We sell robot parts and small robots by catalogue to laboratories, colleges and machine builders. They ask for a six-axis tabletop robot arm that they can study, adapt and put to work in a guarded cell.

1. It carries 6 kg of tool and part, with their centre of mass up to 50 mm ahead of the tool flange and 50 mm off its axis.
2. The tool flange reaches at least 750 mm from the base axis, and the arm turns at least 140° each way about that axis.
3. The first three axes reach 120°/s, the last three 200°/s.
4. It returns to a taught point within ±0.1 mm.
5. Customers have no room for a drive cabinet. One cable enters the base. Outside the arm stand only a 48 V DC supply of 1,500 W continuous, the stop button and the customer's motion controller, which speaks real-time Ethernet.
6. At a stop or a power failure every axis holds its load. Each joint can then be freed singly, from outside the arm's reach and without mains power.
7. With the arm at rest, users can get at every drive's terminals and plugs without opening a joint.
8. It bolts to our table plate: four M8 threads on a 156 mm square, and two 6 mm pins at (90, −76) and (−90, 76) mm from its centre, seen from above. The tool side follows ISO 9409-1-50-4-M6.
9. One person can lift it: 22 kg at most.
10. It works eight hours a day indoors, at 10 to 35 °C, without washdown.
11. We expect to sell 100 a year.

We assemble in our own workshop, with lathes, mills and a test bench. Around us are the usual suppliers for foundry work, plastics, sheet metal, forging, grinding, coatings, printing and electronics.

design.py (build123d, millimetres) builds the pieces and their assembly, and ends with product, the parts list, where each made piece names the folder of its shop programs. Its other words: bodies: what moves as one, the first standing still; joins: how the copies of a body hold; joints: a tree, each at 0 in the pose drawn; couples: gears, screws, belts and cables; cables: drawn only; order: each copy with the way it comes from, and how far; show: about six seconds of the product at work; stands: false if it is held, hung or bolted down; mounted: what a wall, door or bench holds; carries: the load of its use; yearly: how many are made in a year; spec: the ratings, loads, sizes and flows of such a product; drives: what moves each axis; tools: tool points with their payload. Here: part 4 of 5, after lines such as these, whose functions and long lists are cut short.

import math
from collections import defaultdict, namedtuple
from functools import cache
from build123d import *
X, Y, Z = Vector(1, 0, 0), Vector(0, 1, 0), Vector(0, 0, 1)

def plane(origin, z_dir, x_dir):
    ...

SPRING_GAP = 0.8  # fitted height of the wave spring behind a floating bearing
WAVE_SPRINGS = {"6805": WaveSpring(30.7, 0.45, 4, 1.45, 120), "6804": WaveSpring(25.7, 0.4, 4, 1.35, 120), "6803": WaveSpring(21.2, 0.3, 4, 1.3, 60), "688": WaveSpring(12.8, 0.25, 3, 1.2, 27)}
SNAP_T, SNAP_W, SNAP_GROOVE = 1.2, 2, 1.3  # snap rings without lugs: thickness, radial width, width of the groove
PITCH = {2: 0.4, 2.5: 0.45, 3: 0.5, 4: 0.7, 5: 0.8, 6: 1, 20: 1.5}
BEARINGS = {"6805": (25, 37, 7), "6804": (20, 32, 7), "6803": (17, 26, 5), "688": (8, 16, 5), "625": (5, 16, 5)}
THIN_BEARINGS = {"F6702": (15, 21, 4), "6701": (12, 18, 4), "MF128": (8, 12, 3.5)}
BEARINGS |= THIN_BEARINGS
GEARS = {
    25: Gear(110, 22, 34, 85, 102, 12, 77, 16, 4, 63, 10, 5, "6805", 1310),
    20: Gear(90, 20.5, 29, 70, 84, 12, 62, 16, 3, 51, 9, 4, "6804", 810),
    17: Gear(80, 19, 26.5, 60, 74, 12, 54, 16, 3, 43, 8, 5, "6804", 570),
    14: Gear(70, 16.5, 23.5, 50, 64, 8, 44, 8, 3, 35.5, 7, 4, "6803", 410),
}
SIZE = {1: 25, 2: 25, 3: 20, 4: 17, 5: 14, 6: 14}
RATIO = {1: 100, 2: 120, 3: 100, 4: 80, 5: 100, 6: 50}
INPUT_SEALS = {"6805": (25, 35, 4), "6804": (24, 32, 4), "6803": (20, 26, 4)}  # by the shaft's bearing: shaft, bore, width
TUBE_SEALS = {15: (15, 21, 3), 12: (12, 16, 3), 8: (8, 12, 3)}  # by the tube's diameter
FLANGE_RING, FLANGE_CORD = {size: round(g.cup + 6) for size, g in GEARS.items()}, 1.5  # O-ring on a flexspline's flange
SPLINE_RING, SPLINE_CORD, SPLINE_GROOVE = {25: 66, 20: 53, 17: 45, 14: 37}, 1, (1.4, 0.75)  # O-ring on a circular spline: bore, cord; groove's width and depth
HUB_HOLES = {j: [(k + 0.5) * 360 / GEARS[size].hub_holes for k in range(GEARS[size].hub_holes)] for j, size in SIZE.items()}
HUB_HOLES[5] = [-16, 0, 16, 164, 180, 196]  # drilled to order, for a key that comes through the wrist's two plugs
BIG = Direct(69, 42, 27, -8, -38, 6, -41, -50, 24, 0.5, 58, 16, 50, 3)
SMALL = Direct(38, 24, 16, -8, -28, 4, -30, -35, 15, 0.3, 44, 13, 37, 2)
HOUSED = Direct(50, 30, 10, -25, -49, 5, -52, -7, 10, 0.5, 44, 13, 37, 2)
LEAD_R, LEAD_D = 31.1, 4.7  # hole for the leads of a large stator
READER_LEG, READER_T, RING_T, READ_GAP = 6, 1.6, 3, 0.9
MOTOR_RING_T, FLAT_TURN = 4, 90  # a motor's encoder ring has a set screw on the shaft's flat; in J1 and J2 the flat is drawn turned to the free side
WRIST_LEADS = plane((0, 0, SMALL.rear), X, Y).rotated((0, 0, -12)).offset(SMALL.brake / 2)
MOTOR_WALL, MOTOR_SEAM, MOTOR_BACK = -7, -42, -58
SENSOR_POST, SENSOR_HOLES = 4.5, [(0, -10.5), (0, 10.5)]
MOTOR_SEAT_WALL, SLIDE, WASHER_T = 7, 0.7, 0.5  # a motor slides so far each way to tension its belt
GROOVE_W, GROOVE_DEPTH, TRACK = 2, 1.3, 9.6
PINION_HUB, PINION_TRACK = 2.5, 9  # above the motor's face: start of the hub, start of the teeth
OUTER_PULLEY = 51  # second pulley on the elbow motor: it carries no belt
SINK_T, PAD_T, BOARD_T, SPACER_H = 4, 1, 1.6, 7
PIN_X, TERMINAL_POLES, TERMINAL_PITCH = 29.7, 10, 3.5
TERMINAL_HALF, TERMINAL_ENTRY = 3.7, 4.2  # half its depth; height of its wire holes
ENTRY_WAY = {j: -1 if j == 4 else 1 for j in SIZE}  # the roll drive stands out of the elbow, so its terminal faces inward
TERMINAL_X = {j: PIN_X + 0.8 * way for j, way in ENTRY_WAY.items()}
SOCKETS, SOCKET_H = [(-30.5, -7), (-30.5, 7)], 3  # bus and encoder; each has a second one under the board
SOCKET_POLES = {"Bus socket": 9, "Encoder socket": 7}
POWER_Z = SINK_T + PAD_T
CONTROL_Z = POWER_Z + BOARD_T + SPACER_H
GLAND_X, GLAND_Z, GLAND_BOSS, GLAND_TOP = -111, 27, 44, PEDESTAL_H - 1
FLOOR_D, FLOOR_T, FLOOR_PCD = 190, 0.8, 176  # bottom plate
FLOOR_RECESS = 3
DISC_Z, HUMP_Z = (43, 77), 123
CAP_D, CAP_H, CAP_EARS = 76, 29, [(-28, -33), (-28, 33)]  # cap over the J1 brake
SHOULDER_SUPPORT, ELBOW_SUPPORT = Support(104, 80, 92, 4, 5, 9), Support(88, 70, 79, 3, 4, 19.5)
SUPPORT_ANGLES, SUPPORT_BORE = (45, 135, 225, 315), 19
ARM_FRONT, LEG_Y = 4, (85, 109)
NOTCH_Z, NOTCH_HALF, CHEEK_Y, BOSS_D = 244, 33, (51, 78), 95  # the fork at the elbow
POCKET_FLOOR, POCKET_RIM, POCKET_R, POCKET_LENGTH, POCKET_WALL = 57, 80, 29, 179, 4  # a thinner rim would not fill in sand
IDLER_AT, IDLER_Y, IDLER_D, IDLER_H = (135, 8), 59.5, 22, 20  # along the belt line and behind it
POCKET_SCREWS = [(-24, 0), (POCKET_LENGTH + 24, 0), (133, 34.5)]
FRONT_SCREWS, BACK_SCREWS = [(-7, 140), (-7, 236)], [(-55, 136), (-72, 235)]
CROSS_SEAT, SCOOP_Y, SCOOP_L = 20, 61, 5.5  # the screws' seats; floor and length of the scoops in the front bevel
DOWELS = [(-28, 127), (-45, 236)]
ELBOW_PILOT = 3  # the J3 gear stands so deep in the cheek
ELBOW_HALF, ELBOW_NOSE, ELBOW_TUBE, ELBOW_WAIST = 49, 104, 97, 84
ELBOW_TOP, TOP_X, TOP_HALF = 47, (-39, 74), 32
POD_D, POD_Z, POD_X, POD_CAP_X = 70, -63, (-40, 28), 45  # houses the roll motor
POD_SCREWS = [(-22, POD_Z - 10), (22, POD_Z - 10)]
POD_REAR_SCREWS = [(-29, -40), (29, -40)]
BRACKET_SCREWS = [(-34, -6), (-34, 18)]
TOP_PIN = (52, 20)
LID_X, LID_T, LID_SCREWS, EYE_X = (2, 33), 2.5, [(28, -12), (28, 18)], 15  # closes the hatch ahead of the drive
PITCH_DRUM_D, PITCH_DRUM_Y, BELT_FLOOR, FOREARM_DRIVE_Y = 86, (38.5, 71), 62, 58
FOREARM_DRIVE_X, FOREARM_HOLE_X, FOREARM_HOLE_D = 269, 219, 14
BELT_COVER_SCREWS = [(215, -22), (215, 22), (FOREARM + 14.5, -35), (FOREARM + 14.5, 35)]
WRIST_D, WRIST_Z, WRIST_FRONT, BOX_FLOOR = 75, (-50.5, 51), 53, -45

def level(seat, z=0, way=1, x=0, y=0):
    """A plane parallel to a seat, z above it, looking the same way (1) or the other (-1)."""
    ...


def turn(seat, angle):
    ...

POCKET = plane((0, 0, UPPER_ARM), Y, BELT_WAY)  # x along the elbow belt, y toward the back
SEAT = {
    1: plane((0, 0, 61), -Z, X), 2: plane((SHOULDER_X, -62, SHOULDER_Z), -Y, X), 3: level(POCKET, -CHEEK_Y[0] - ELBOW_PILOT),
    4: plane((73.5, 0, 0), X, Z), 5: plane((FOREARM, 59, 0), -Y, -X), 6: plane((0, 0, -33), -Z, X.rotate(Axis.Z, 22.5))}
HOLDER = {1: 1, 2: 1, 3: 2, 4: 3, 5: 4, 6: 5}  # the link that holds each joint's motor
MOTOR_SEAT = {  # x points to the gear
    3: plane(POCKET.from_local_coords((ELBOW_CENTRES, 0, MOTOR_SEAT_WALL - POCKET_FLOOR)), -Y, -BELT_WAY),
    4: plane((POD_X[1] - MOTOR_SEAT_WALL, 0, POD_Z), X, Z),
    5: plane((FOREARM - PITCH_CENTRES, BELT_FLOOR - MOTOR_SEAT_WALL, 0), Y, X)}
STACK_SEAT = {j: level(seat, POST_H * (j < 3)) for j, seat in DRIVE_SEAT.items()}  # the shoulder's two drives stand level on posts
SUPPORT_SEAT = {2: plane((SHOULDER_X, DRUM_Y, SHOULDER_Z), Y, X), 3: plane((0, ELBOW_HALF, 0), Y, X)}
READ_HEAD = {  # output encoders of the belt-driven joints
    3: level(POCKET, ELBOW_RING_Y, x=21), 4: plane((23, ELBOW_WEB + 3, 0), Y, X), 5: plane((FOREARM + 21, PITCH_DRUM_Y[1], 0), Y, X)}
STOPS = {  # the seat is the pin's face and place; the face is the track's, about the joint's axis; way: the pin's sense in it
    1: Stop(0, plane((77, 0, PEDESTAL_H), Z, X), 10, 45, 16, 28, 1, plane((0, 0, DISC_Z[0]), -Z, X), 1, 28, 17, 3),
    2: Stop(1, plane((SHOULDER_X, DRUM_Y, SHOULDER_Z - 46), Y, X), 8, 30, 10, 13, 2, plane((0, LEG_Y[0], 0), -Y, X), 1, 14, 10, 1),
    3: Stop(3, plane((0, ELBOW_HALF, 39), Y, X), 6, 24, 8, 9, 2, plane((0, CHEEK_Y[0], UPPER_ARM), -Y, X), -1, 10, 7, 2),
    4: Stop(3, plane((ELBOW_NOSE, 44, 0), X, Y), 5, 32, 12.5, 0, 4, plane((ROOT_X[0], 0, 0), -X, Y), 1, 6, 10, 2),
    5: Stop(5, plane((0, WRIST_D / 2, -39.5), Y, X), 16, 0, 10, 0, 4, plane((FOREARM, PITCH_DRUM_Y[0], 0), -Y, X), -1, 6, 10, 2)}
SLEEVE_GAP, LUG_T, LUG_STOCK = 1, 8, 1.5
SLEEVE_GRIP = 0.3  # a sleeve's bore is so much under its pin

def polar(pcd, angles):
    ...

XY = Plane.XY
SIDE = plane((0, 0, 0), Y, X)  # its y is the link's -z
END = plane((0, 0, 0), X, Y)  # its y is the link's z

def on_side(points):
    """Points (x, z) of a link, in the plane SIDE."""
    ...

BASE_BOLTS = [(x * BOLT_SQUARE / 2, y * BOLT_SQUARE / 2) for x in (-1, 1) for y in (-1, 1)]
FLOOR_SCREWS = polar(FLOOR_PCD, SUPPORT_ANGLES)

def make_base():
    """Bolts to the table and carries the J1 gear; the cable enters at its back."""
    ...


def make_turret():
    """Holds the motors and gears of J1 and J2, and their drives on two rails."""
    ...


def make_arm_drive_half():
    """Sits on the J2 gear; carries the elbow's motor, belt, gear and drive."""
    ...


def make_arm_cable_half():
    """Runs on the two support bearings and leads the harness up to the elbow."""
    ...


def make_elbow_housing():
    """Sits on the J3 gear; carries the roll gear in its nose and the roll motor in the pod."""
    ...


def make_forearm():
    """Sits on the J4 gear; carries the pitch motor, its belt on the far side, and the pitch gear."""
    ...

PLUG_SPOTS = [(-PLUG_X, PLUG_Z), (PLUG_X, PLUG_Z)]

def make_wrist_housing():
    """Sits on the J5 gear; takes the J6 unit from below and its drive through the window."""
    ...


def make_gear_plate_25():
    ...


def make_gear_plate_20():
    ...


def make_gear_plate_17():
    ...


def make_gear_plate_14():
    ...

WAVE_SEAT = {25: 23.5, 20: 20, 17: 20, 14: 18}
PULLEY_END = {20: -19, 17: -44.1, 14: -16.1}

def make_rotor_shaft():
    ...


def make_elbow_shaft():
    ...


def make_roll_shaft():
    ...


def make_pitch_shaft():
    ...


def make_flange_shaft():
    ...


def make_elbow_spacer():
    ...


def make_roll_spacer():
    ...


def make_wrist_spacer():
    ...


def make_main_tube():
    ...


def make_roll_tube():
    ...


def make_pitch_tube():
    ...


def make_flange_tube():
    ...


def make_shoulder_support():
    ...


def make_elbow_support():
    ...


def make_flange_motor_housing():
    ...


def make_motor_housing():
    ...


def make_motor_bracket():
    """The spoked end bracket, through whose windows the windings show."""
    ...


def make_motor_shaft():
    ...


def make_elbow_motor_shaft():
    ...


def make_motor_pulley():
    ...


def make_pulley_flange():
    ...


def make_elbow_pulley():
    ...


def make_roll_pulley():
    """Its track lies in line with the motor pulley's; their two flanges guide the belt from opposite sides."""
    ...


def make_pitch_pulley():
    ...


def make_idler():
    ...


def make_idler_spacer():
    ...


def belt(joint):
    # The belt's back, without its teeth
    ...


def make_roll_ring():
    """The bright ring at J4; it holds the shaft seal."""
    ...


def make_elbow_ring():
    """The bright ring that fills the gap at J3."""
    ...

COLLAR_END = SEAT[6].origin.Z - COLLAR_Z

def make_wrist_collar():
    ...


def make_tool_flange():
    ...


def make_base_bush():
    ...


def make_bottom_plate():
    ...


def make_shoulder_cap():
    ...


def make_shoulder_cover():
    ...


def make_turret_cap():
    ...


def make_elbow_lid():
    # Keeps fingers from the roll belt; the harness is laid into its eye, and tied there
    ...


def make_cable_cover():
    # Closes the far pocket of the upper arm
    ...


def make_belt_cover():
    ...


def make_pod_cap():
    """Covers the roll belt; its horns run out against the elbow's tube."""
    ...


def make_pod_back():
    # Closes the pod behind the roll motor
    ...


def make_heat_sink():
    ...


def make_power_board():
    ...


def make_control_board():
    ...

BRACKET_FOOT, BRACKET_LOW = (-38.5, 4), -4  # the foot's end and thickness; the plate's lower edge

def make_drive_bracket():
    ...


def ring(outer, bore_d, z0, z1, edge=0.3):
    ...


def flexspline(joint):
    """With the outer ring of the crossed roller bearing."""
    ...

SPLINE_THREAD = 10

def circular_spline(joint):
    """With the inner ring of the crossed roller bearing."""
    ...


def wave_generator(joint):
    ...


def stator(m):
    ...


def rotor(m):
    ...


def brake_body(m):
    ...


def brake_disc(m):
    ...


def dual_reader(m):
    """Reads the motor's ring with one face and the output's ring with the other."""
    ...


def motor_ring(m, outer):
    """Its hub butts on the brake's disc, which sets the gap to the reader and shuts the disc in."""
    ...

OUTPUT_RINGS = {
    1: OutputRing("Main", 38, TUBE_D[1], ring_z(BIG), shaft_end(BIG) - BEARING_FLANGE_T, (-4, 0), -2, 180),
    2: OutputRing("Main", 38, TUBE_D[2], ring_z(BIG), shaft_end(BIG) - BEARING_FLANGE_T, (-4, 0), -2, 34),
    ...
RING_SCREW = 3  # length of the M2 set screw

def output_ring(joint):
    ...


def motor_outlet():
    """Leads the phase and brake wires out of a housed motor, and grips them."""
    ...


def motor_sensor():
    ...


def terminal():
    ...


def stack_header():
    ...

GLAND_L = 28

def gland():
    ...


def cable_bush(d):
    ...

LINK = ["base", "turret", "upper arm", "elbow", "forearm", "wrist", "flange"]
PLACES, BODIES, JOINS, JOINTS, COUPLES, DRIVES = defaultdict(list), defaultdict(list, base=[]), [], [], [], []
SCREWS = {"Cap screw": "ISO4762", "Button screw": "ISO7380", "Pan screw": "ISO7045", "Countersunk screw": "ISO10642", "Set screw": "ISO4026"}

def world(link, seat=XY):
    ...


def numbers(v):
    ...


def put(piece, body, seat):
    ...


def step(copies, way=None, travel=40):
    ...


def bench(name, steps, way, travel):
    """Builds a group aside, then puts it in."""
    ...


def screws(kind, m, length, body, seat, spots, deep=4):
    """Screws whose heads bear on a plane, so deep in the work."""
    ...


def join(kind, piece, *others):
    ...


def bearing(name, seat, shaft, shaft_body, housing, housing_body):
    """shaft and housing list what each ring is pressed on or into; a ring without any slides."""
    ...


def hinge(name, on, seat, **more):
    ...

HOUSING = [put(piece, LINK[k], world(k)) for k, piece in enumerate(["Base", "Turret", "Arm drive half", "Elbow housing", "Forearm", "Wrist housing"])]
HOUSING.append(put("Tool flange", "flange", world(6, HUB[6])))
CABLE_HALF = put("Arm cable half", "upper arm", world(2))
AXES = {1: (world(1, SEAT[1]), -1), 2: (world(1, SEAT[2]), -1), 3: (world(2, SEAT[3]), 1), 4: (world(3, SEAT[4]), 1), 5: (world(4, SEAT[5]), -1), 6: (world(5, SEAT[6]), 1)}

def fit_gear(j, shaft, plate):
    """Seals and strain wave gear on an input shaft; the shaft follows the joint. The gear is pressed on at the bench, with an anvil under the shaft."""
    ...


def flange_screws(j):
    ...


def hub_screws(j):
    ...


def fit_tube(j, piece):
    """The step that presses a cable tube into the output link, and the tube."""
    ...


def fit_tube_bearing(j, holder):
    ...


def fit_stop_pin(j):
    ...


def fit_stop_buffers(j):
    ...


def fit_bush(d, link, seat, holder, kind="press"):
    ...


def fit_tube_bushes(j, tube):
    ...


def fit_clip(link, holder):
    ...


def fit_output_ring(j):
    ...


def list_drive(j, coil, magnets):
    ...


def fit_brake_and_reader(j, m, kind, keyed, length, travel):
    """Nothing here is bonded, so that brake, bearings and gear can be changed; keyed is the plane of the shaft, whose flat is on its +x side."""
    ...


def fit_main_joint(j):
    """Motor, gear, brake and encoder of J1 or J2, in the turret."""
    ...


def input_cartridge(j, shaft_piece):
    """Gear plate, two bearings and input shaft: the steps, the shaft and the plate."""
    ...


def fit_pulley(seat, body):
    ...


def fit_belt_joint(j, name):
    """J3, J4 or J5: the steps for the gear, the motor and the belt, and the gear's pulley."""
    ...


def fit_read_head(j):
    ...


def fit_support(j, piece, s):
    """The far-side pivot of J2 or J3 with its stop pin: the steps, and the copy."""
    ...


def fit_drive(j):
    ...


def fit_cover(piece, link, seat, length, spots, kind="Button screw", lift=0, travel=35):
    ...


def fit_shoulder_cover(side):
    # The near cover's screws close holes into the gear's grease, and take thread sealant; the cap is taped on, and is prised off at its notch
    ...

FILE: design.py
def build_base_and_turret():
    tube_step, tube = fit_tube(1, "Main tube")
    floor = level(XY, FLOOR_RECESS - FLOOR_T)
    return [step(HOUSING[0]), step([join("press", put("Base bush", "base", level(XY, x=x, y=y)), HOUSING[0]) for x, y in BASE_BOLTS], Z, 25),
            step(put("Gland", "base", plane((GLAND_X, 0, GLAND_Z), -X, Y)), -X, 20), tube_step, *fit_stop_pin(1),
            *bench("turret", [step(HOUSING[1]), *fit_main_joint(1), *fit_main_joint(2)], Z, 130), hub_screws(1),
            *fit_output_ring(1), *fit_tube_bushes(1, tube), step(put("Bottom plate", "base", floor), -Z, 10),
            screws("Button screw", 3, 8, "base", level(floor, 0, -1), FLOOR_SCREWS), *fit_cover("Turret cap", 1, level(XY, HUMP_Z + 4), 10, CAP_EARS),
            *fit_drive(1), *fit_drive(2)]


def build_upper_arm(roll_motor):
    side, seat, motor = world(2, SIDE).z_dir, AXES[3][0], world(2, MOTOR_SEAT[3])
    tube_step, _ = fit_tube(2, "Main tube")
    gearing, motor_steps, belt_step, wheel = fit_belt_joint(3, "Elbow")
    post = world(2, level(POCKET, -IDLER_Y, -1, *IDLER_AT))
    idler = put("Idler", "idler", post)
    hinge("idler", "upper arm", level(post, 0, -1))
    COUPLES.append({"follows": "idler", "drive": "J3 input", "between": [idler, wheel], "belt": belt_step["put"][0]})
    outer = Plane(motor.from_local_coords((0, 0, OUTER_PULLEY)), x_dir=motor.x_dir, z_dir=side)
    pulley, grub = fit_pulley(outer, "J3 motor")
    shaft_cap = level(seat, PULLEY_END[20] - 0.3, -1)
    pod_back = fit_cover("Pod back", 3, level(END, POD_X[0] - 3, -1), 8, [(y, -z) for y, z in POD_REAR_SCREWS])
    near = [step(HOUSING[2]), tube_step, step(join("glue", put("Pocket liner", "upper arm", world(2)), HOUSING[2]), -side, 30), *gearing, *motor_steps,
            step(put("Idler spacer", "upper arm", post), -side),
            *bench("idler", [step(idler), step(bearing("625", level(post, 2), [], "upper arm", [idler], "idler"), side, 15)], -side, 40),
            step(put("Idler spacer", "upper arm", level(post, 2 + BEARINGS["625"][2])), -side),
            screws("Cap screw", 5, 20, "upper arm", level(post, 4 + BEARINGS["625"][2]), [(0, 0)]), belt_step,
            step(put("Shaft washer", "J3 input", shaft_cap), -side), screws("Button screw", 5, 10, "J3 input", level(shaft_cap, 1.5), [(0, 0)]),
            *bench("outer pulley", [step(pulley), step(join("glue", put("Pulley flange", "J3 motor", level(outer, PINION_TRACK + TRACK)), pulley), side, 10)], -side, 30), grub,
            *fit_drive(3), step(join("glue", put("Elbow ring", "upper arm", level(seat, ELBOW_PILOT)), HOUSING[2]), side),
            *bench("elbow", [step(HOUSING[3]), *roll_motor, *pod_back], side, 60), hub_screws(3), *fit_read_head(4)]
    shoulder_steps, shoulder = fit_support(2, "Shoulder support", SHOULDER_SUPPORT)
    elbow_steps, elbow = fit_support(3, "Elbow support", ELBOW_SUPPORT)
    far = [step(CABLE_HALF), {"put": [join("glue", put("Leg sleeve", "upper arm", world(2)), CABLE_HALF)], "in_place": "threaded"},
           fit_clip(2, CABLE_HALF), step(bearing("6805", world(2, level(SIDE, LEG_Y[0] + 1)), [], "turret", [CABLE_HALF], "upper arm"), -side, 15),
           step(bearing("6805", world(2, level(POCKET, CHEEK_Y[0] + 1)), [], "elbow", [CABLE_HALF], "upper arm"), -side, 15)]
    dowels = [join("press", put("Dowel 5x16", "upper arm", world(2, level(SIDE, -8.5, 1, x, -z))), HOUSING[2]) for x, z in DOWELS]
    return [*bench("drive half", near, -side, 130), hub_screws(2), *fit_output_ring(2), *shoulder_steps, *elbow_steps,
            step(dowels, side, 15), *bench("cable half", far, side, 120),
            screws("Cap screw", 5, 30, "upper arm", world(2, level(SIDE, -CROSS_SEAT, -1)), FRONT_SCREWS),
            screws("Cap screw", 5, 30, "upper arm", world(2, level(SIDE, CROSS_SEAT)), on_side(BACK_SCREWS)),
            *fit_output_ring(3), *fit_read_head(3),
            fit_bush(SUPPORT_BORE, 1, world(1, level(SUPPORT_SEAT[2], SHOULDER_SUPPORT.stub)), shoulder),
            fit_bush(SUPPORT_BORE, 3, world(3, level(SUPPORT_SEAT[3], ELBOW_SUPPORT.stub)), elbow),
            *fit_cover("Cable cover", 2, level(POCKET, POCKET_RIM + 4), 10, POCKET_SCREWS), *fit_shoulder_cover(-1), *fit_shoulder_cover(1)]


def build_forearm(roll):
    nose, elbow = world(3, END), world(3)
    ahead, up = nose.z_dir, elbow.z_dir
    tube_step, tube = fit_tube(4, "Roll tube")
    holder = join("press", put("Roll ring", "elbow", nose), HOUSING[3])
    seal = join("press", put("Roll seal", "elbow", level(nose, ELBOW_NOSE - 4)), holder)
    gearing, motor, belt_step, _ = fit_belt_joint(5, "Pitch")
    return [*roll, *fit_cover("Pod cap", 3, level(END, POD_CAP_X), 22, POD_SCREWS, "Pan screw", -0.5), step(holder, ahead, 15), step(seal, ahead, 15), *fit_stop_pin(4),
            *bench("forearm", [step(HOUSING[4]), tube_step, fit_stop_buffers(4), fit_stop_buffers(5)], ahead, 100), hub_screws(4), *fit_output_ring(4), *fit_tube_bushes(4, tube),
            # The roll drive is wired above the hatch, and lowered with the slack of its leads; the lid goes on after it.
            *bench("J4 drive", [step(put("Drive bracket", "elbow", elbow)), *fit_drive(4)], up, 70),
            screws("Button screw", 3, 10, "elbow", level(elbow, ELBOW_TOP + BRACKET_FOOT[1]), BRACKET_SCREWS),
            *fit_cover("Elbow lid", 3, level(XY, ELBOW_TOP + LID_T), 8, LID_SCREWS, "Countersunk screw", travel=60),
            step(join("press", put("Dowel 3x8", "elbow", level(elbow, ELBOW_TOP - 4, 1, *TOP_PIN)), HOUSING[3]), up, 10), *gearing, *motor, belt_step, *fit_drive(5),
            fit_bush(FOREARM_HOLE_D, 4, world(4, level(SIDE, BELT_FLOOR, x=FOREARM_HOLE_X)), HOUSING[4], "glue"), fit_clip(4, HOUSING[4])]


def build_wrist():
    seat, near = AXES[6][0], world(5, level(SIDE, -WRIST_D / 2, -1))
    down = seat.z_dir
    pitch_step, pitch_tube = fit_tube(5, "Pitch tube")
    flange_step, _ = fit_tube(6, "Flange tube")
    cartridge, shaft, plate = input_cartridge(6, "Flange shaft")
    housing = put("Flange motor housing", "wrist", seat)
    coil, magnets = join("glue", put("Wrist stator", "wrist", seat), housing), join("glue", put("Wrist rotor", "J6 input", seat), shaft)
    list_drive(6, coil, magnets)
    leads = Plane(seat.location * WRIST_LEADS.location)
    grommet = join("press", put("Wrist grommet", "wrist", level(leads, -3.3)), housing)
    unit = [*cartridge, step(magnets, -down, 50), *bench("J6 stator", [step(housing), step(grommet, leads.z_dir, 10), step(coil, down, 30)], -down, 55),
            *fit_gear(6, shaft, plate), fit_tube_bearing(6, shaft), *fit_brake_and_reader(6, SMALL, "Wrist", seat, 25, 25)]
    collar = put("Wrist collar", "wrist", seat)
    return [*bench("wrist", [step(HOUSING[5]), pitch_step], near.z_dir, 60), hub_screws(5), *fit_output_ring(5),
            *fit_tube_bushes(5, pitch_tube), *fit_read_head(5), *fit_cover("Belt cover", 4, level(SIDE, PITCH_DRUM_Y[1] + 4), 10, on_side(BELT_COVER_SCREWS)),
            *bench("J6 unit", unit, down, 90), step(collar, down, 15), flange_screws(6), step(join("press", put("Flange seal", "wrist", level(seat, COLLAR_END - 3.5)), collar), down, 10),
            *bench("flange", [step(HOUSING[6]), flange_step], down, 100), hub_screws(6), *fit_output_ring(6), *fit_drive(6),
            step([join("press", put("Plug", "wrist", level(near, x=x, y=z)), HOUSING[5]) for x, z in PLUG_SPOTS], near.z_dir, 10)]


# Every screw is set with removable thread locker. The brake discs of the housed motors sit on their flats with retaining compound.
ROLL_GEAR, ROLL_MOTOR, ROLL_BELT, _ = fit_belt_joint(4, "Roll")
ORDER = [*build_base_and_turret(), *build_upper_arm(ROLL_MOTOR), *build_forearm([*ROLL_GEAR, ROLL_BELT]), *build_wrist()]


# ================================================================ harness
# An end is a link, a plane in it whose z points along the leaving cable, and the pitch of its cores if they lie in a row.
def poles(j, first, last):
    y = ((first + last + 1 - TERMINAL_POLES) / 2) * TERMINAL_PITCH
    return HOLDER[j], lead_out(STACK_SEAT[j], (TERMINAL_X[j] + TERMINAL_HALF * ENTRY_WAY[j], y, POWER_Z + BOARD_T + TERMINAL_ENTRY), X * ENTRY_WAY[j], Y), TERMINAL_PITCH


def port(j, socket):
    (x, y), side = SOCKETS[socket[0]], socket[1]
    return HOLDER[j], lead_out(STACK_SEAT[j], (x - 2.6, y, CONTROL_Z + BOARD_T / 2 + side * (BOARD_T + SOCKET_H) / 2), -X, Y), 0


def lead_out(seat, at, way, across):
    return Plane(seat.location * plane(at, way, across).location)


def on_motor(j, r, angle, z, way=-Z):
    """A lead of a motor, brake or encoder, in the frame of its motor."""
    return HOLDER[j], lead_out(turn(MOTOR_SEAT.get(j, SEAT[j]), angle), (r, 0, z), way, Y), 0


def on_read_head(j, way):
    return HOLDER[j], lead_out(READ_HEAD[j], (0, 11.5 * way, RING_T / 2 + SPACER_H * (j == 5)), Y * way, X), 0


def in_gland(y, z, way=1):
    return 0, plane((GLAND_X - GLAND_L, y, GLAND_Z + z), X * way, Y), 0


def lay(d, colours, start, way, end, leaves=None):
    """Cores side by side along a way, which is given link by link; or only the one core that leaves them for the end."""
    (first, head, head_pitch), (last, tail, tail_pitch) = start, end
    head, tail = world(first, head), world(last, tail)
    route = [(first, head.origin), *((link, world(link).from_local_coords(p)) for link, *points in way for p in points), (last, tail.origin)]
    runs = [(b - a).normalized() for (_, a), (_, b) in zip(route, route[1:])]
    headings = [head.z_dir, *((a + b).normalized() for a, b in zip(runs, runs[1:])), -tail.z_dir]
    sides = [head.x_dir]
    for a, b in zip(headings, headings[1:]):
        sides.append(sides[-1] - (a + b) * (sides[-1].dot(b) / (1 + a.dot(b))))
    twist = math.atan2(sides[-1].cross(tail.x_dir).dot(headings[-1]), sides[-1].dot(tail.x_dir)) if tail_pitch else 0
    count, cables = len(colours), []
    for core, colour in enumerate(colours):
        place, through = core - (count - 1) / 2, []
        for k, ((link, point), heading, side) in enumerate(zip(route, headings, sides)):
            pitch = {0: head_pitch, len(route) - 1: tail_pitch}.get(k, 0)
            angle = math.pi / 2 - place * math.tau / count + twist * k / (len(route) - 1)
            apart = abs(place) * pitch if pitch else BUNDLE[count] * d * (leaves is None or k < len(route) - 2)
            angle += math.copysign(math.pi / 6, place) * (pitch > 0 and count == 3)
            offset = (side * math.cos(angle) + heading.cross(side) * math.sin(angle)) * apart
            through.append([LINK[link], [round(c, 2) for c in point + offset], [round(c, 3) for c in heading]])
        cables.append({"d": d, "finish": f"{colour} plastic", "through": through})
    return cables if leaves is None else [cables[leaves]]


def release_wire(j):
    """One of six that enter together; it leaves the others at its drive."""
    shared = [stretch for k in range(1, j + 1) for stretch in RELEASE_WAYS[k][0]]
    return lay(RELEASE_D, (RED,) * len(SIZE), in_gland(0, 0), shared + RELEASE_WAYS[j][1], (*poles(j, 9, 9)[:2], 0), j - 1)


RED, DARK, BLUE, ORANGE, GREY, WHITE = "#c2262e", "#1b1b1e", "#4a6d8c", "#b4622a", "#7c7f8a", "#c9c8d2"
PAIR, PHASES = (RED, DARK), (BLUE, ORANGE, GREY)
BUNDLE = {1: 0, 2: 0.6, 3: 0.6, 6: 1.1}  # by the number of cores: how many diameters each lies from their middle
BUS_D, RELEASE_D = 3.5, 1.1

# Rails, all through the one conduit from a supply cabinet outside the arm's reach, with a 48 V 2 kW PELV supply, its fuses and a braking chopper; the ways
#   Three pairs of 1.5 mm2, each fused 16 A time-lag: one to drive 1 (8 A rated, 12 A peak), one to drive 2 (10 A, 15 A), and one to drives 3, 4, 5 and 6
#   in a chain (14 A with all four at rated torque and full speed; the controller holds their sum to 16 A). They are the only returns for motor current.
#   Bus cable, one length from each drive to the next, whose plugs pass the tubes lengthwise and the bushes through a slit: seven cores AWG 28 in a screen,
#   for torsion. Two twisted pairs carry real-time Ethernet; three cores carry two isolated 24 V 10 mA torque-off channels and their own return. Neither a core
#   nor the screen is joined to a drive's ground. The external stop button opens both channels: one cuts the gate supply, the other the pulses, and either
#   drops the brake.
#   Brake release: one wire of 0.25 mm2 to each drive, fused 1 A, from its own hold-to-run button on the cabinet. A key switch there cuts the 48 V and puts
#   a battery on the six buttons. A held button gives its wire 48 V for 0.3 s (0.65 A), which lifts that one brake, and then 24 V; all other wires stay dead.
#   It works with the stop pressed. The arm is slung before J2 or J3 is freed.
#   Each drive makes 12 V for its gate drivers, 5 V 0.5 A for its encoders and 3.3 V, lifts its brake with 48 V and keeps it off with 24 V 0.35 A, pulsed
#   and fused. It trips on its own thermistor and on its motor's I2t; above 58 V it shorts the phases, so that a motor cannot charge the link.
# Terminal of drive n: poles 0 and 1 supply in, 2 and 3 supply out, 4 to 6 the phases of motor n, 7 and 8 brake n, 9 release wire n.
#   Phases: J1, J2 11 A (17 A peak) in 1 mm2; J3, J4, J5 5 A (12 A peak) in 0.5 mm2; J6 3 A (7 A peak) in 0.34 mm2.
# Sockets of drive n: bus in and the motor's encoder on top, bus out and the output's encoder underneath. A dual reader needs the upper one only.
BUS_IN, BUS_OUT, SENSE, OUTPUT_SENSE = (0, 1), (0, -1), (1, 1), (1, -1)  # socket, and side of the board
MOTOR_SENSE = MOTOR_BACK - 1 - SENSOR_POST - BOARD_T - 0.9  # level of the plug on a housed motor's encoder
RELEASE_WAYS = {  # by drive: the stretch that its wire shares with those of the later drives, and its own last one
    1: ([(0, (-99.5, 0.5, 26), (-70.5, 0.5, 11.5), (-48.5, -1, 8.5), (-11.5, -0.5, 9), (0, 0.5, 19), (0, 0.5, 45.5)), (1, (0, 1.5, 129.5), (0, 1, 158))],
        [(1, (8, -7, 176), (15, -21, 197), (24.5, -34.5, 205.5))]),
    2: ([], [(1, (1.5, 1.5, 175.5), (10, -3.5, 197.5), (25, 4, 206))]),
    3: ([(1, (3.5, 6.5, 175), (19.5, 22, 175), (40.5, 30.5, 155.5), (52.5, 36.5, 145.5), (62.5, 45, 137), (76, 64, 127)), (2, (4.5, 87.5, -4), (-0.5, 98, 2),
        (-7, 103, 16.5), (-11, 101, 30), (-14.5, 96, 46), (-18.5, 94, 65), (-21.5, 86.5, 85), (-31.5, 73, 116.5), (-39.5, 52.5, 151.5))], [(2, (-26, 3.5, 189.5),
        (-36.5, -34, 226.5), (-50.5, -44.5, 239.5), (-64, -54.5, 261.5), (-60.5, -71, 281.5), (-52, -77.5, 310), (-47, -78.5, 323.5), (-35.5, -80.5, 329.5))]),
    4: ([(2, (-62, 52.5, 181.5), (-53.5, 67.5, 210), (-30, 64.5, 268.5), (-25.5, 69.5, 293), (-10, 76, 330), (-2.5, 70, 344), (-1, 61.5, 349.5)), (3, (0, 48, 1.5))],
        [(3, (3, 29.5, 7), (4.5, 17.5, 26.5), (5, -5, 36), (-5.5, -10, 43.5))]),
    5: ([(3, (1, 25, 1.5), (1, 8.5, 7), (4.5, 0, 0.5), (26.5, -1.5, 1.5)), (4, (99, 1.5, 1.5), (126.5, 11, -3), (142.5, 6.5, 28), (161.5, 6.5, 37.5), (193.5, 21, 38),
        (212.5, 30.5, 27.5), (218.5, 38.5, 15.5))], [(4, (222, 43.5, -9), (229, 46, -14.5))]),
    6: ([], [(4, (218, 52, 6), (219.5, 60.5, 4), (226, 71, 4), (245, 77.5, 2.5), (272.5, 77.5, 0.5), (305, 81, 0), (337.5, 89, -1), (349, 87, 0), (356.5, 75, 3)),
        (5, (2, 37, 0), (8, 24.5, -1.5), (16.5, 20.5, -2), (30, 20.5, -4.5), (41.5, 24.5, -12.5), (47.5, 30.5, -29), (46, 20, -39.5))])}
CABLES = [
    # Supply
    *lay(19, (DARK,), in_gland(0, 0, -1), [(0, (-180, 0, 29))], (0, plane((-235, 0, 33), X, Y), 0)),
    *lay(2, PAIR, poles(1, 0, 1), [(1, (22, -6.5, 204.5), (7, -8, 184.5), (0.5, -3, 156.5), (0, -3.5, 130)), (0, (-0.5, -3.5, 45), (-1.5, -3.5, 18.5), (-15, -5.5, 8),
         (-42, -5, 8), (-72, -5, 15), (-100, -4.5, 26))], in_gland(-4, -0.5)),
    *lay(2, PAIR, poles(2, 0, 1), [(1, (22, 32.5, 205), (10.5, 18.5, 192), (5, 3.5, 176), (3.5, 1, 157), (3, 2, 130)), (0, (4, 0, 44), (1.5, 2, 17), (-11.5, 0.5, 6.5),
         (-42, 0, 5.5), (-72, 1, 9), (-100.5, -1, 23))], in_gland(0, -4.3)),
    *lay(2, PAIR, poles(3, 0, 1), [(2, (-4.5, -80.5, 323.5), (-11.5, -80.5, 334.5), (-26, -78.5, 337), (-43, -71.5, 324.5), (-54.5, -67, 301), (-62, -64, 276),
         (-61.5, -49, 261), (-51, -41, 248.5), (-31.5, -32.5, 225), (-17.5, 11.5, 207.5), (-44, 47.5, 148), (-39.5, 69, 119), (-26.5, 85.5, 86), (-21.5, 92.5, 65),
         (-17.5, 94.5, 45.5), (-14.5, 99, 30), (-10.5, 101, 17.5), (-5, 97, 6), (-0.5, 87.5, 0.5)), (1, (71, 68, 133), (69, 46, 138.5), (56.5, 32, 148.5),
         (40, 28, 156.5), (20.5, 19.5, 171), (4.5, 9, 171), (-2, 3.5, 155.5), (-2.5, 3.5, 130)), (0, (0, 3.5, 46), (-1, 4, 20), (-15, 4.5, 7.5), (-42, 5, 7),
         (-72, 5, 15.5), (-100, 4.5, 25))], in_gland(4, -0.5)),
    *lay(2, PAIR, poles(3, 2, 3), [(2, (-12, -80.5, 325), (-20.5, -83, 333.5), (-35.5, -86, 330.5), (-48.5, -84.5, 313.5), (-61, -76, 282.5), (-67.5, -63, 266),
         (-66.5, -50.5, 253.5), (-57.5, -41.5, 241), (-45, -30, 229), (-37.5, 4.5, 219), (-60, 28, 198), (-63.5, 54, 197.5), (-56.5, 69, 212), (-32.5, 71, 270),
         (-21.5, 70.5, 299.5), (-10.5, 79, 327), (-5, 74.5, 345), (-6.5, 62.5, 352)), (3, (-6.5, 41.5, 3.5), (1, 30.5, 9), (17.5, 25.5, 25), (3.5, 23, 37.5),
         (-6, 21, 44.5))], poles(4, 0, 1)),
    *lay(2, PAIR, poles(4, 2, 3), [(3, (-5.5, 12.5, 44.5), (-0.5, 11, 36.5), (2.5, 6, 22), (5.5, 1.5, 8), (14.5, 0, 1.5), (36, -2, 1)), (4, (101, -2, 0), (123.5, -1, 5),
         (141.5, 6, 20.5), (162, 18.5, 35), (190.5, 27, 38), (208.5, 41.5, 32), (222, 47.5, 18.5))], poles(5, 0, 1)),
    *lay(2, PAIR, poles(5, 2, 3), [(4, (222.5, 49.5, 3), (218.5, 57, 1.5), (224, 67, 2), (245, 73.5, 3), (274.5, 73.5, 2), (305, 79, 2), (338.5, 89, 7.5),
         (353, 87, 3.5), (353.5, 70.5, -0.5)), (5, (-1.5, 35.5, 2), (3.5, 25, 2.5), (17, 22.5, 7.5), (32, 23.5, 1.5), (42.5, 27.5, -13), (43.5, 24, -29),
         (42.5, 15.5, -34), (46, -2.5, -38), (44.5, -11, -35.5))], poles(6, 0, 1)),
    # Bus; the leads on the roll drive's sockets lie in loops, so that it can be plugged while it is held 70 above its seat
    *lay(BUS_D, (WHITE,), port(1, BUS_IN), [(1, (111.5, -14.5, 208), (115, -14, 196.5), (107, -12, 184), (92, -9, 178), (55, -5.5, 179), (20, -2, 181.5),
         (2.5, -2, 173.5), (-3, -1, 157.5), (-3, -1.5, 130)), (0, (-3.5, 0.5, 44.5), (-3.5, 0.5, 20), (-15, -0.5, 11.5), (-42, 0.5, 12), (-72, 0, 18.5),
         (-100, 0, 30.5))], in_gland(0, 4)),
    *lay(BUS_D, (DARK,), port(1, BUS_OUT), [(1, (110, -11, 207), (115.5, 1.5, 205.5), (116.5, 15, 209), (111.5, 24.5, 212))], port(2, BUS_IN)),
    *lay(BUS_D, (WHITE,), port(2, BUS_OUT), [(1, (111.5, 29, 203.5), (115.5, 29, 189.5), (106, 26.5, 164), (92, 29.5, 147), (77.5, 46, 136), (73.5, 68, 131.5)),
         (2, (3.5, 87.5, 0), (2.5, 97, 6.5), (-1, 101.5, 18), (-5, 99.5, 31), (-10, 94, 45.5), (-15, 94.5, 64), (-17.5, 85.5, 86), (-29, 69, 115), (-33.5, 48, 150),
         (-29, 5, 184.5), (-33, -34, 221.5), (-51, -48, 238.5), (-69.5, -54, 248), (-75.5, -66.5, 248), (-67.5, -81.5, 238), (-55, -86, 234.5), (-44.5, -86.5, 238))],
         port(3, BUS_IN)),
    *lay(BUS_D, (WHITE,), port(3, BUS_OUT), [(2, (-43, -82.5, 240), (-53, -82.5, 237), (-64, -79, 242), (-70, -70.5, 250.5), (-71, -61.5, 253), (-70, -50.5, 250.5),
         (-62, -37, 239.5), (-52, -21, 231), (-47, 6, 223), (-52.5, 25.5, 204), (-57, 55, 196), (-50, 68.5, 212), (-29, 69, 270), (-20, 69, 293.5), (-6, 78, 328),
         (1.5, 73.5, 346), (3.5, 61.5, 352)), (3, (1.5, 45, -1), (-7.5, 36, -6.5), (-28, 28, -13), (-32.5, 14.5, -20.5), (-25, 5.5, -25), (-14.5, 4, -24.5),
         (-5, 9, -17))], port(4, BUS_IN)),
    *lay(BUS_D, (GREY,), port(4, BUS_OUT), [(3, (-7, 14.5, -16.5), (-1.5, 23.5, -26.5), (6.5, 34.5, -24), (10.5, 38, -11), (6.5, 30, 1.5), (3.5, 12, 2), (7, 4.5, 0),
         (15, 0.5, -2), (28.5, 1, -2)), (4, (102.5, 1, -1.5), (121.5, 0.5, -5.5), (141, 2.5, -20), (164.5, 9, -34.5), (200.5, 19, -33.5), (230.5, 35, -29.5),
         (261.5, 40, -22.5), (287, 40.5, -21.5), (302.5, 41, -21), (309.5, 43, -17), (313.5, 43.5, -11), (314, 42.5, -2), (309.5, 41.5, 4.5))], port(5, BUS_IN)),
    *lay(BUS_D, (BLUE,), port(5, BUS_OUT), [(4, (310.5, 47, 4), (314.5, 49, -3.5), (312, 51, -13.5), (302.5, 48, -22), (285, 45, -22.5), (255, 45, -24.5),
         (232.5, 42, -23), (219, 43, -14), (214, 49, -5), (215.5, 59, 0), (221.5, 68.5, 1), (234, 75, -0.5), (272, 75, -1.5), (304.5, 80.5, -2), (338, 89.5, -5),
         (350, 87, -3.5), (356, 78.5, -1.5)), (5, (0.5, 40.5, -2), (-2.5, 28, -1), (-10.5, 21.5, 2.5), (-22, 19, 13), (-26, 12.5, 29), (-18, 3, 42), (-4, -4, 50),
         (12, -7, 53), (28, -8, 53.5), (39, -8, 52.5), (47, -8, 47))], port(6, BUS_IN)),
    # Brake release
    *(wire for j in SIZE for wire in release_wire(j)),
    # Motor, brake and encoders of J1
    *lay(2, (DARK,) * 3, poles(1, 4, 6), [(1, (18.5, -19, 204), (15, -9, 185), (24.5, 8, 158), (15.5, 5.5, 147), (-6, 9, 147.5), (-15.5, 24, 140), (-15.5, 26.5, 116))],
         on_motor(1, LEAD_R, -120, BIG.rear)),
    *lay(1.2, PAIR, poles(1, 7, 8), [(1, (24.5, -31.5, 204.5), (16.5, -22, 190), (16.5, -6, 162), (13.5, -8, 147), (-4, -15, 143.5), (-22, -7, 143.5), (-30, -1, 136))],
         on_motor(1, BIG.brake / 2 + 1.3, 180, BIG.back - BIG.brake_h + 2)),
    *lay(2, (DARK,), port(1, SENSE), [(1, (108.5, -27.5, 208.5), (107.5, -22, 190), (92, -13, 178), (55, -10, 176), (32, -7, 170), (23, -5, 156), (21.5, -7, 143))],
         on_motor(1, 23, 20, BIG.back - BIG.brake_h - READER_LEG - READER_T)),
    # Motor, brake and encoders of J2
    *lay(2, (DARK,) * 3, poles(2, 4, 6), [(1, (21, 21.5, 199), (20, 30, 188.5), (29, 30.5, 163), (38, 28, 146.5), (42.5, 28.5, 129.5), (49.5, 19.5, 108.5),
         (53, 7.5, 107))], on_motor(2, LEAD_R, -120, BIG.rear)),
    *lay(1.2, PAIR, poles(2, 7, 8), [(1, (25.5, 10.5, 202.5), (20.5, 13.5, 186), (26.5, 19.5, 167), (39, 24.5, 156.5), (44, 21, 152.5), (45, 13, 151.5))],
         on_motor(2, BIG.brake / 2 + 1.3, 143, BIG.back - BIG.brake_h + 2)),
    *lay(2, (DARK,), port(2, SENSE), [(1, (108.5, 15, 209.5), (112.5, 17, 189), (106, 21.5, 164), (97, 23.5, 153), (91, 19.5, 147.5))],
         on_motor(2, 23, 35, BIG.back - BIG.brake_h - READER_LEG - READER_T)),
    # Motor, brake and encoders of J3
    *lay(1.6, (DARK,) * 3, poles(3, 4, 6), [(2, (-22.5, -78, 326.5), (-29, -72.5, 330), (-38, -65.5, 323.5), (-45.5, -61.5, 303), (-54.5, -64, 275.5),
         (-61, -55.5, 263.5), (-61, -41, 247.5), (-51, -32, 232), (-49.5, -27.5, 223))], on_motor(3, 24, 0, -24, X)),
    *lay(1.2, PAIR, poles(3, 7, 8), [(2, (-30, -78, 328), (-38.5, -78.5, 330), (-46.5, -77, 319.5), (-50, -73, 300), (-57.5, -71.5, 274), (-63.5, -62, 261),
         (-60.5, -40, 237), (-49.5, -38.5, 230.5), (-49.5, -30.5, 221))], on_motor(3, 22, 0, -20.8, X)),
    *lay(2, (GREY,), port(3, SENSE), [(2, (-53.5, -84.5, 248), (-58.5, -79.5, 244), (-70, -69, 242), (-69, -54, 245), (-61, -33, 234.5), (-51.5, 0, 226),
         (-51, 13, 217.5), (-54.5, 16, 208))], on_motor(3, 9.5, 0, MOTOR_SENSE, X)),
    *lay(2, (GREY,), port(3, OUTPUT_SENSE), [(2, (-57, -82, 247.5), (-65.5, -78, 249.5), (-66.5, -68, 255.5), (-65.5, -56, 257.5), (-43, -38.5, 233),
         (-38.5, -20.5, 222), (-38.5, 15.5, 211), (-52, 50, 196), (-52, 63, 208), (-50.5, 63, 262.5), (-35.5, 63, 315), (-27, 63, 333.5))], on_read_head(3, 1)),
    # Motor, brake and encoders of J4
    *lay(1.6, (DARK,) * 3, poles(4, 4, 6), [(3, (-4, 3, 43), (-0.5, 1.5, 37.5), (2, -5, 18), (1.5, -5.5, -8), (-1.5, -1.5, -25))], on_motor(4, 24, 0, -24, X)),
    *lay(1.2, PAIR, poles(4, 7, 8), [(3, (-4.5, -5, 44.5), (0.5, -6, 36.5), (2.5, -10, 18), (4.5, -9, -10), (2, -2.5, -26))], on_motor(4, 22, 0, -20.8, X)),
    *lay(2, (GREY,), port(4, SENSE), [(3, (-3, -1, -12), (1, 0, -20), (10, 7, -27), (14, 20, -28), (2, 31, -30), (-18, 29, -28), (-24, 14, -29), (-30, 2, -28),
         (-39, 0, -33), (-44, 0, -40))], on_motor(4, 9.5, 0, MOTOR_SENSE, X)),
    *lay(2, (GREY,), port(4, OUTPUT_SENSE), [(3, (-7, -2.5, -16.5), (0, -10, -22), (7, -16, -12.5), (5.5, -14, 5), (5.5, -11, 23), (15, -12, 28), (22.5, -13.5, 21.5))],
         on_read_head(4, -1)),
    # Motor, brake and encoders of J5
    *lay(1.6, PHASES, poles(5, 4, 6), [(4, (223, 40, 0.5), (218.5, 37, 1), (212, 34, 1))], on_motor(5, 24, 0, -24, X)),
    *lay(1.2, PAIR, poles(5, 7, 8), [(4, (225, 45.5, -11), (217, 41, -9), (208, 35, -2.5))], on_motor(5, 22, 0, -20.8, X)),
    *lay(2.2, (WHITE,), port(5, SENSE), [(4, (311.5, 40.5, -13.5), (308.5, 41, -24), (290.5, 42, -24.5), (250, 35.5, -26), (212.5, 22, -35), (180, 10, -38.5),
         (152, 2, -26.5), (139, -5, -11.5), (144, -9.5, 0), (154.5, -11, 2))], on_motor(5, 9.5, 180, MOTOR_SENSE, X)),
    *lay(2, (GREY,), port(5, OUTPUT_SENSE), [(4, (311.5, 46, -12.5), (309, 49, -23), (293.5, 50.5, -22.5), (255.5, 51, -21.5), (227, 50, -16.5), (219.5, 58, -2.5),
         (228, 73.5, -7), (255, 79, -14), (320, 80, -22), (355, 80, -25), (372, 79.5, -20))], on_read_head(5, 1)),
    # Motor, brake and encoders of J6
    *lay(1.3, (DARK,) * 3, poles(6, 4, 6), [(5, (40, 6, -37), (38, 12.5, -38.5), (36.5, 23, -33.5), (36.5, 26, -16), (31, 21.5, -7.5), (23, 16, -5))],
         on_motor(6, 18, -12, SMALL.rear, X)),
    *lay(1.2, (RED, WHITE), poles(6, 7, 8), [(5, (45.5, 13.5, -36), (48, 22, -36.5), (49, 28.5, -24.5), (42, 27, -4), (33, 21, 7.5), (24.5, 14.5, 12))],
         on_motor(6, SMALL.brake / 2, -8, SMALL.back - SMALL.brake_h + 2, X)),
    *lay(1.8, (RED,), port(6, SENSE), [(5, (46, 6, 45.5), (33, 6, 46.5), (24.5, 6.5, 45.5), (15, 8.5, 42.5), (10.5, 11.5, 34.5))],
         on_motor(6, 18, -28, SMALL.back - SMALL.brake_h - READER_LEG - READER_T)),
]


# ================================================================ pieces
PAINT, BRIGHT, BLACK = "#3b3d40 paint", "aluminium", "#17181a plastic"
CAST, BAR, SHEET, STEEL = "aluminium A356", "aluminium 6061-T6", "aluminium 5052-H32", "alloy steel 42CrMo4"  # the foundry treats the castings to T6, which has no step of its own
MADE = {  # material, finish
    **dict.fromkeys(["Base", "Turret", "Arm drive half", "Arm cable half", "Elbow housing", "Forearm", "Wrist housing"], (CAST, PAINT)),
    **dict.fromkeys(["Gear plate 25", "Gear plate 20", "Gear plate 17", "Gear plate 14", "Shoulder support", "Elbow support", "Elbow spacer", "Roll spacer", "Wrist spacer",
                     "Flange motor housing", "Motor bracket", "Roll ring", "Heat sink", "Drive bracket", "Idler spacer"], (BAR, BRIGHT)),
    **dict.fromkeys(["Main tube", "Roll tube", "Pitch tube", "Flange tube"], (BAR, "#6b6a66 anodised aluminium")),
    **dict.fromkeys(["Motor housing", "Wrist collar"], (BAR, PAINT)),
    **dict.fromkeys(["Motor pulley", "Elbow pulley", "Roll pulley", "Pitch pulley"], (BAR, "#5a4d42 anodised aluminium")),
    **dict.fromkeys(["Rotor shaft", "Elbow shaft", "Roll shaft", "Pitch shaft", "Flange shaft", "Motor shaft", "Elbow motor shaft"], (STEEL, "steel")),
    **dict.fromkeys(["Shoulder cover", "Turret cap", "Elbow lid", "Cable cover", "Belt cover", "Pod cap", "Pod back"], ("PA12", PAINT)),
    **dict.fromkeys(["Bottom plate", "Elbow ring", "Pulley flange"], (SHEET, BRIGHT)),
    **dict.fromkeys(["Power board", "Control board"], ("FR4", BLACK)),
    "Shoulder cap": (SHEET, "#7d7a7c paint"), "Idler": ("brass C360", "brass"), "Tool flange": ("aluminium 7075-T6", BRIGHT),
    "Base bush": ("stainless steel 303", "stainless steel")}


def bought(name, material, grams, finish=None, **more):
    return {"bought": name, "material": material, "grams": round(grams, 1), "finish": finish or material} | more


def gear_parts(j):
    g = GEARS[SIZE[j]]
    name = f"strain wave reducer, hat type, size {SIZE[j]}, {RATIO[j]}:1, with sealed crossed roller bearing and solid wave generator bored {WAVE_SEAT[SIZE[j]]} to order"
    name += ", output drilled to order" * (j == 5)
    threads = [{"male": False, "d": g.screw, "pitch": PITCH[g.screw], "from": numbers((x, y, g.length)), "to": numbers((x, y, g.length - SPLINE_THREAD))} for x, y in polar(g.hub_pcd, HUB_HOLES[j])]
    return {f"J{j} flexspline": bought(name, "steel", 0.47 * g.grams), f"J{j} circular spline": bought(name, "steel", 0.43 * g.grams, threads=threads),
            f"J{j} wave generator": bought(name, "steel", 0.1 * g.grams)}


def motor_parts(kind, motor, grams, brake, brake_grams):
    return {f"{kind} stator": bought(motor, "steel", 0.75 * grams, "copper"), f"{kind} rotor": bought(motor, "steel", 0.25 * grams),
            f"{kind} brake": bought(brake, "steel", 0.85 * brake_grams, "blackened steel"), f"{kind} brake disc": bought(brake, "steel", 0.15 * brake_grams)}


BOUGHT = {
    **{name: part for j in SIZE for name, part in gear_parts(j).items()},
    **motor_parts("Main", "frameless motor 69 x 18, 48 V 400 W, 1.24 N m, 11 A", 340, "spring-applied brake 58 x 16, 24 V 8 W with overexcitation, 1.5 N m", 200),
    **motor_parts("Motor", "frameless motor 50 x 14, 48 V 210 W, 0.54 N m, 5 A", 135, "spring-applied brake 44 x 13, bore 10, 24 V 6 W with overexcitation, 0.6 N m", 95),
    **motor_parts("Wrist", "frameless motor 38 x 12, 48 V 100 W, 0.2 N m, 3 A", 75, "spring-applied brake 44 x 13, hollow, 24 V 6 W, 0.3 N m", 85),
    "Main encoder": bought("dual magnetic encoder reader 58, 19 bit, 5 V", "FR4", 12, "green plastic"),
    "Wrist encoder": bought("dual magnetic encoder reader 44, 18 bit, with battery-free turn counter, 5 V", "FR4", 7, "green plastic"),
    "Motor encoder": bought("on-axis magnetic encoder module, 14 bit, 5 V", "FR4", 3, BLACK),
    "Read head": bought("absolute magnetic encoder read head, 5 V", "FR4", 2, "green plastic"),
    **{f"{name} motor ring": bought(f"magnetic encoder ring {d} x {m.hub_seat} with set screw hub", "steel", grams, "blackened steel", threads=[
        {"male": False, "d": 2, "pitch": PITCH[2], "from": [d / 2, 0, MOTOR_RING_T / 2], "to": [m.hub_seat / 2, 0, MOTOR_RING_T / 2]}])
       for name, m, d, grams in [("Main", BIG, 38, 22), ("Wrist", SMALL, 28, 12)]},
    **{f"{o.name} output ring": bought(f"magnetic encoder ring {o.d} x {o.bore} with set screw hub", "steel", grams, "blackened steel", threads=[
        {"male": False, "d": 2, "pitch": PITCH[2], "from": [o.bore / 2 + RING_SCREW, 0, o.screw], "to": [o.bore / 2, 0, o.screw]}])
       for o, grams in zip(OUTPUT_RINGS.values(), (22, 22, 15, 10, 15, 13))},
    "Sensor magnet": bought("encoder magnet 6 x 2.5, N42SH, diametrically magnetised", "neodymium", 0.5, "nickel"),
    **{f"{name} belt": bought(f"toothed belt HTD {length}-3M-9", "rubber", length * 0.022, "black rubber") for name, length in (("Elbow", 435), ("Roll", 210), ("Pitch", 444))},
    **{f"Bearing {name} {part}": {"bought": f"BEARING {name}"} for name in BEARINGS for part in ("inner", "outer") if name not in THIN_BEARINGS},
    **{f"Bearing {name} {part}": bought(f"ball bearing {name}-ZZ, {d} x {outer} x {width}", "steel", share * outer * width / 24)
       for name, (d, outer, width) in THIN_BEARINGS.items() for part, share in (("inner", 0.3), ("outer", 0.7))},
    **{f"Wave spring {name}": bought(f"wave spring washer {BEARINGS[name][1] - 0.3:g} x {s.bore} x {s.strip}, {s.waves} waves, {s.newtons} N at {SPRING_GAP}", "spring steel",
                                     ((BEARINGS[name][1] - 0.3) ** 2 - s.bore ** 2) * s.strip / 162, "blackened steel", flexible=True) for name, s in WAVE_SPRINGS.items()},
    "Bore snap ring": bought(f"snap ring SB 37 for a bore, {SNAP_T} thick", "spring steel", 2, "blackened steel", flexible=True),
    "Shaft snap ring": bought(f"snap ring SW 25 for a shaft, {SNAP_T} thick", "spring steel", 1.5, "blackened steel", flexible=True),
    **{f"{kind} seal {d}": bought(f"lip seal G {d} x {outer} x {width}", "rubber NBR", (outer ** 2 - d ** 2) * width / 650, "black rubber")
       for kind, seals in (("Input", INPUT_SEALS), ("Tube", TUBE_SEALS)) for d, outer, width in seals.values()},
    **{f"Spline ring {size}": {"bought": f"ORING {d}x{SPLINE_CORD}", "material": "rubber NBR"} for size, d in SPLINE_RING.items()},
    **{f"Stop pin {s.d}x{s.length}": bought(f"hardened and ground pin ISO 8734, {s.d} m6 x {s.length}", "steel", s.d ** 2 * s.length / 162) for s in STOPS.values() if s.length},
    **{f"Stop sleeve {s.d}": bought(f"polyurethane sleeve {s.sleeve} x {s.d - SLEEVE_GRIP:g} x {s.out - SLEEVE_GAP}, 95 Shore A", "TPU", (s.sleeve ** 2 - s.d ** 2) * (s.out - SLEEVE_GAP) / 1060,
                                    "black rubber") for s in STOPS.values() if s.sleeve},
    "Stop buffer": bought("polyurethane buffer 6 x 8 x 10, 95 Shore A", "TPU", 0.5, "black rubber"),
    **{f"O-ring {size}": {"bought": f"ORING {d}x{FLANGE_CORD}", "material": "rubber NBR"} for size, d in FLANGE_RING.items()},
    "Roll seal": bought("shaft seal 66 x 72 x 4, turned to order", "rubber NBR", 4, "black rubber"),
    "Flange seal": bought("shaft seal 63 x 71 x 3.5, turned to order", "rubber NBR", 4, "black rubber"),
    **{f"Cable bush {d}": bought(f"slit cable bush for a hole of {d}", "rubber", d / 30, "black rubber") for d in (10, 13, 14, 19)},
    "Pocket liner": bought("oblong grommet 29 x 11", "rubber", 0.3, "black rubber"), "Leg sleeve": bought("cable sleeve 16 x 9, 50 long", "rubber", 1.7, "black rubber"),
    "Cable clip": bought("self-adhesive stand-off cable clip 9", "PA6", 0.5, BLACK), "Board rest": bought("self-adhesive insulating strip 38 x 4 x 1", "PC", 0.2, BLACK),
    "Plug": bought("blanking plug 18", "rubber", 2.5, "#2a2527 rubber"),
    "Gland": bought("conduit gland M20 x 1.5 with strain relief", "PA6", 18, BLACK, threads=[{"male": True, "d": 20, "pitch": PITCH[20], "from": [0, 0, 0], "to": [0, 0, -10]}]),
    "Terminal": bought("screw terminal, 10 poles, pitch 3.5, 17 A", "PA6", 7, "#3fa565 plastic"),
    **{name: bought(f"keyed wire-to-board socket, {count} poles, pitch 1", "PA6", 0.2, "#ece6d6 plastic") for name, count in SOCKET_POLES.items()},
    "Stack header": bought("board-to-board connector, 2 x 12, pitch 1.27, 7 high", "PA6", 1, BLACK),
    "Thermal pad": bought("self-adhesive thermal pad 30 x 36 x 1.2, 5 W/mK", "silicone", 3, "grey rubber"),
    "Board spacer": bought("spacer 4.5 x 2.7 x 7", "brass", 0.6), "Shaft washer": bought("wide washer 5.3 x 22 x 1.5", "steel", 4, "blackened steel"),
    "Drive post": bought("spacer 8 x 3.2 x 10", "aluminium", 1.1),
    "Motor outlet": bought("lead outlet 15 x 12 for a hole of 9", "rubber", 0.6, "black rubber"), "Wrist grommet": bought("cable bush 5 x 3.6 x 3", "rubber", 0.1, "black rubber"),
    "Dowel 5x16": {"bought": "ISO2338 5x16"}, "Dowel 3x8": {"bought": "ISO2338 3x8"}, "Washer M3": {"bought": "ISO7089 M3"},
    **{name: {"bought": f"{standard} {name.split()[-1]}"} for name in PLACES for kind, standard in SCREWS.items() if name.startswith(kind)}}


def copies(piece, shape):
    return [place * shape for place in PLACES[piece]]


if __name__ == "__main__":
    assembly = Compound(children=[
        *copies("Base", make_base()),  # Base
        *copies("Turret", make_turret()),  # Turret
        *copies("Arm drive half", make_arm_drive_half()),  # Arm drive half
        *copies("Elbow housing", make_elbow_housing()),  # Elbow housing
        *copies("Forearm", make_forearm()),  # Forearm
        *copies("Wrist housing", make_wrist_housing()),  # Wrist housing
        *copies("Tool flange", make_tool_flange()),  # Tool flange
        *copies("Arm cable half", make_arm_cable_half()),  # Arm cable half
        *copies("Gear plate 17", make_gear_plate_17()),  # Gear plate 17
        *copies("Roll shaft", make_roll_shaft()),  # Roll shaft
        *copies("Roll pulley", make_roll_pulley()),  # Roll pulley
        *copies("Motor housing", make_motor_housing()),  # Motor housing
        *copies("Motor bracket", make_motor_bracket()),  # Motor bracket
        *copies("Motor shaft", make_motor_shaft()),  # Motor shaft
        *copies("Motor pulley", make_motor_pulley()),  # Motor pulley
        *copies("Main tube", make_main_tube()),  # Main tube
        *copies("Base bush", make_base_bush()),  # Base bush
        *copies("Rotor shaft", make_rotor_shaft()),  # Rotor shaft
        *copies("Gear plate 25", make_gear_plate_25()),  # Gear plate 25
        *copies("Bottom plate", make_bottom_plate()),  # Bottom plate
        *copies("Turret cap", make_turret_cap()),  # Turret cap
        *copies("Power board", make_power_board()),  # Power board
        *copies("Control board", make_control_board()),  # Control board
        *copies("Heat sink", make_heat_sink()),  # Heat sink
        *copies("Gear plate 20", make_gear_plate_20()),  # Gear plate 20
        *copies("Elbow shaft", make_elbow_shaft()),  # Elbow shaft
        *copies("Elbow pulley", make_elbow_pulley()),  # Elbow pulley
        *copies("Elbow motor shaft", make_elbow_motor_shaft()),  # Elbow motor shaft
        *copies("Idler", make_idler()),  # Idler
        *copies("Pod back", make_pod_back()),  # Pod back
        *copies("Idler spacer", make_idler_spacer()),  # Idler spacer
        *copies("Pulley flange", make_pulley_flange()),  # Pulley flange
        *copies("Elbow ring", make_elbow_ring()),  # Elbow ring
        *copies("Shoulder support", make_shoulder_support()),  # Shoulder support
        *copies("Elbow support", make_elbow_support()),  # Elbow support
        *copies("Cable cover", make_cable_cover()),  # Cable cover
        *copies("Shoulder cover", make_shoulder_cover()),  # Shoulder cover
        *copies("Shoulder cap", make_shoulder_cap()),  # Shoulder cap
        *copies("Roll tube", make_roll_tube()),  # Roll tube
        *copies("Roll ring", make_roll_ring()),  # Roll ring
        *copies("Gear plate 14", make_gear_plate_14()),  # Gear plate 14
        *copies("Pitch shaft", make_pitch_shaft()),  # Pitch shaft
        *copies("Pitch pulley", make_pitch_pulley()),  # Pitch pulley
        *copies("Pod cap", make_pod_cap()),  # Pod cap
        *copies("Elbow lid", make_elbow_lid()),  # Elbow lid
        *copies("Drive bracket", make_drive_bracket()),  # Drive bracket
        *copies("Pitch tube", make_pitch_tube()),  # Pitch tube
        *copies("Flange tube", make_flange_tube()),  # Flange tube
        *copies("Flange shaft", make_flange_shaft()),  # Flange shaft
        *copies("Flange motor housing", make_flange_motor_housing()),  # Flange motor housing
        *copies("Wrist collar", make_wrist_collar()),  # Wrist collar
        *copies("Belt cover", make_belt_cover()),  # Belt cover
        *copies("Elbow spacer", make_elbow_spacer()),  # Elbow spacer
        *copies("Roll spacer", make_roll_spacer()),  # Roll spacer
        *copies("Wrist spacer", make_wrist_spacer()),  # Wrist spacer
        *copies("J4 flexspline", flexspline(4)),  # J4 flexspline
        *copies("J4 circular spline", circular_spline(4)),  # J4 circular spline
        *copies("J4 wave generator", wave_generator(4)),  # J4 wave generator
        *copies("J1 flexspline", flexspline(1)),  # J1 flexspline
        *copies("J1 circular spline", circular_spline(1)),  # J1 circular spline
        *copies("J1 wave generator", wave_generator(1)),  # J1 wave generator
        *copies("J2 flexspline", flexspline(2)),  # J2 flexspline
        *copies("J2 circular spline", circular_spline(2)),  # J2 circular spline
        *copies("J2 wave generator", wave_generator(2)),  # J2 wave generator
        *copies("J3 flexspline", flexspline(3)),  # J3 flexspline
        *copies("J3 circular spline", circular_spline(3)),  # J3 circular spline
        *copies("J3 wave generator", wave_generator(3)),  # J3 wave generator
        *copies("J5 flexspline", flexspline(5)),  # J5 flexspline
        *copies("J5 circular spline", circular_spline(5)),  # J5 circular spline
        *copies("J5 wave generator", wave_generator(5)),  # J5 wave generator
        *copies("J6 flexspline", flexspline(6)),  # J6 flexspline
        *copies("J6 circular spline", circular_spline(6)),  # J6 circular spline
        *copies("J6 wave generator", wave_generator(6)),  # J6 wave generator
        *copies("Motor stator", stator(HOUSED)),  # Motor stator
        *copies("Motor rotor", rotor(HOUSED)),  # Motor rotor
        *copies("Motor outlet", motor_outlet()),  # Motor outlet
        *copies("Motor brake", brake_body(HOUSED)),  # Motor brake
        *copies("Motor brake disc", brake_disc(HOUSED)),  # Motor brake disc
        *copies("Sensor magnet", ring(6, 0, 0, 2.5, 0)),  # Sensor magnet
        *copies("Motor encoder", motor_sensor()),  # Motor encoder
        *copies("Washer M3", ring(7, 3.2, 0, WASHER_T, 0)),  # Washer M3
        *copies("Roll belt", belt(4)),  # Roll belt
        *copies("Gland", gland()),  # Gland
        *copies("Main stator", stator(BIG)),  # Main stator
        *copies("Main rotor", rotor(BIG)),  # Main rotor
        *copies("Main brake", brake_body(BIG)),  # Main brake
        *copies("Main brake disc", brake_disc(BIG)),  # Main brake disc
        *copies("Main motor ring", motor_ring(BIG, 38)),  # Main motor ring
        *copies("Main encoder", dual_reader(BIG)),  # Main encoder
        *copies("Main output ring", output_ring(1)),  # Main output ring
        *copies("Cable bush 14", cable_bush(14)),  # Cable bush 14
        *copies("Terminal", terminal()),  # Terminal
        *copies("Stack header", stack_header()),  # Stack header
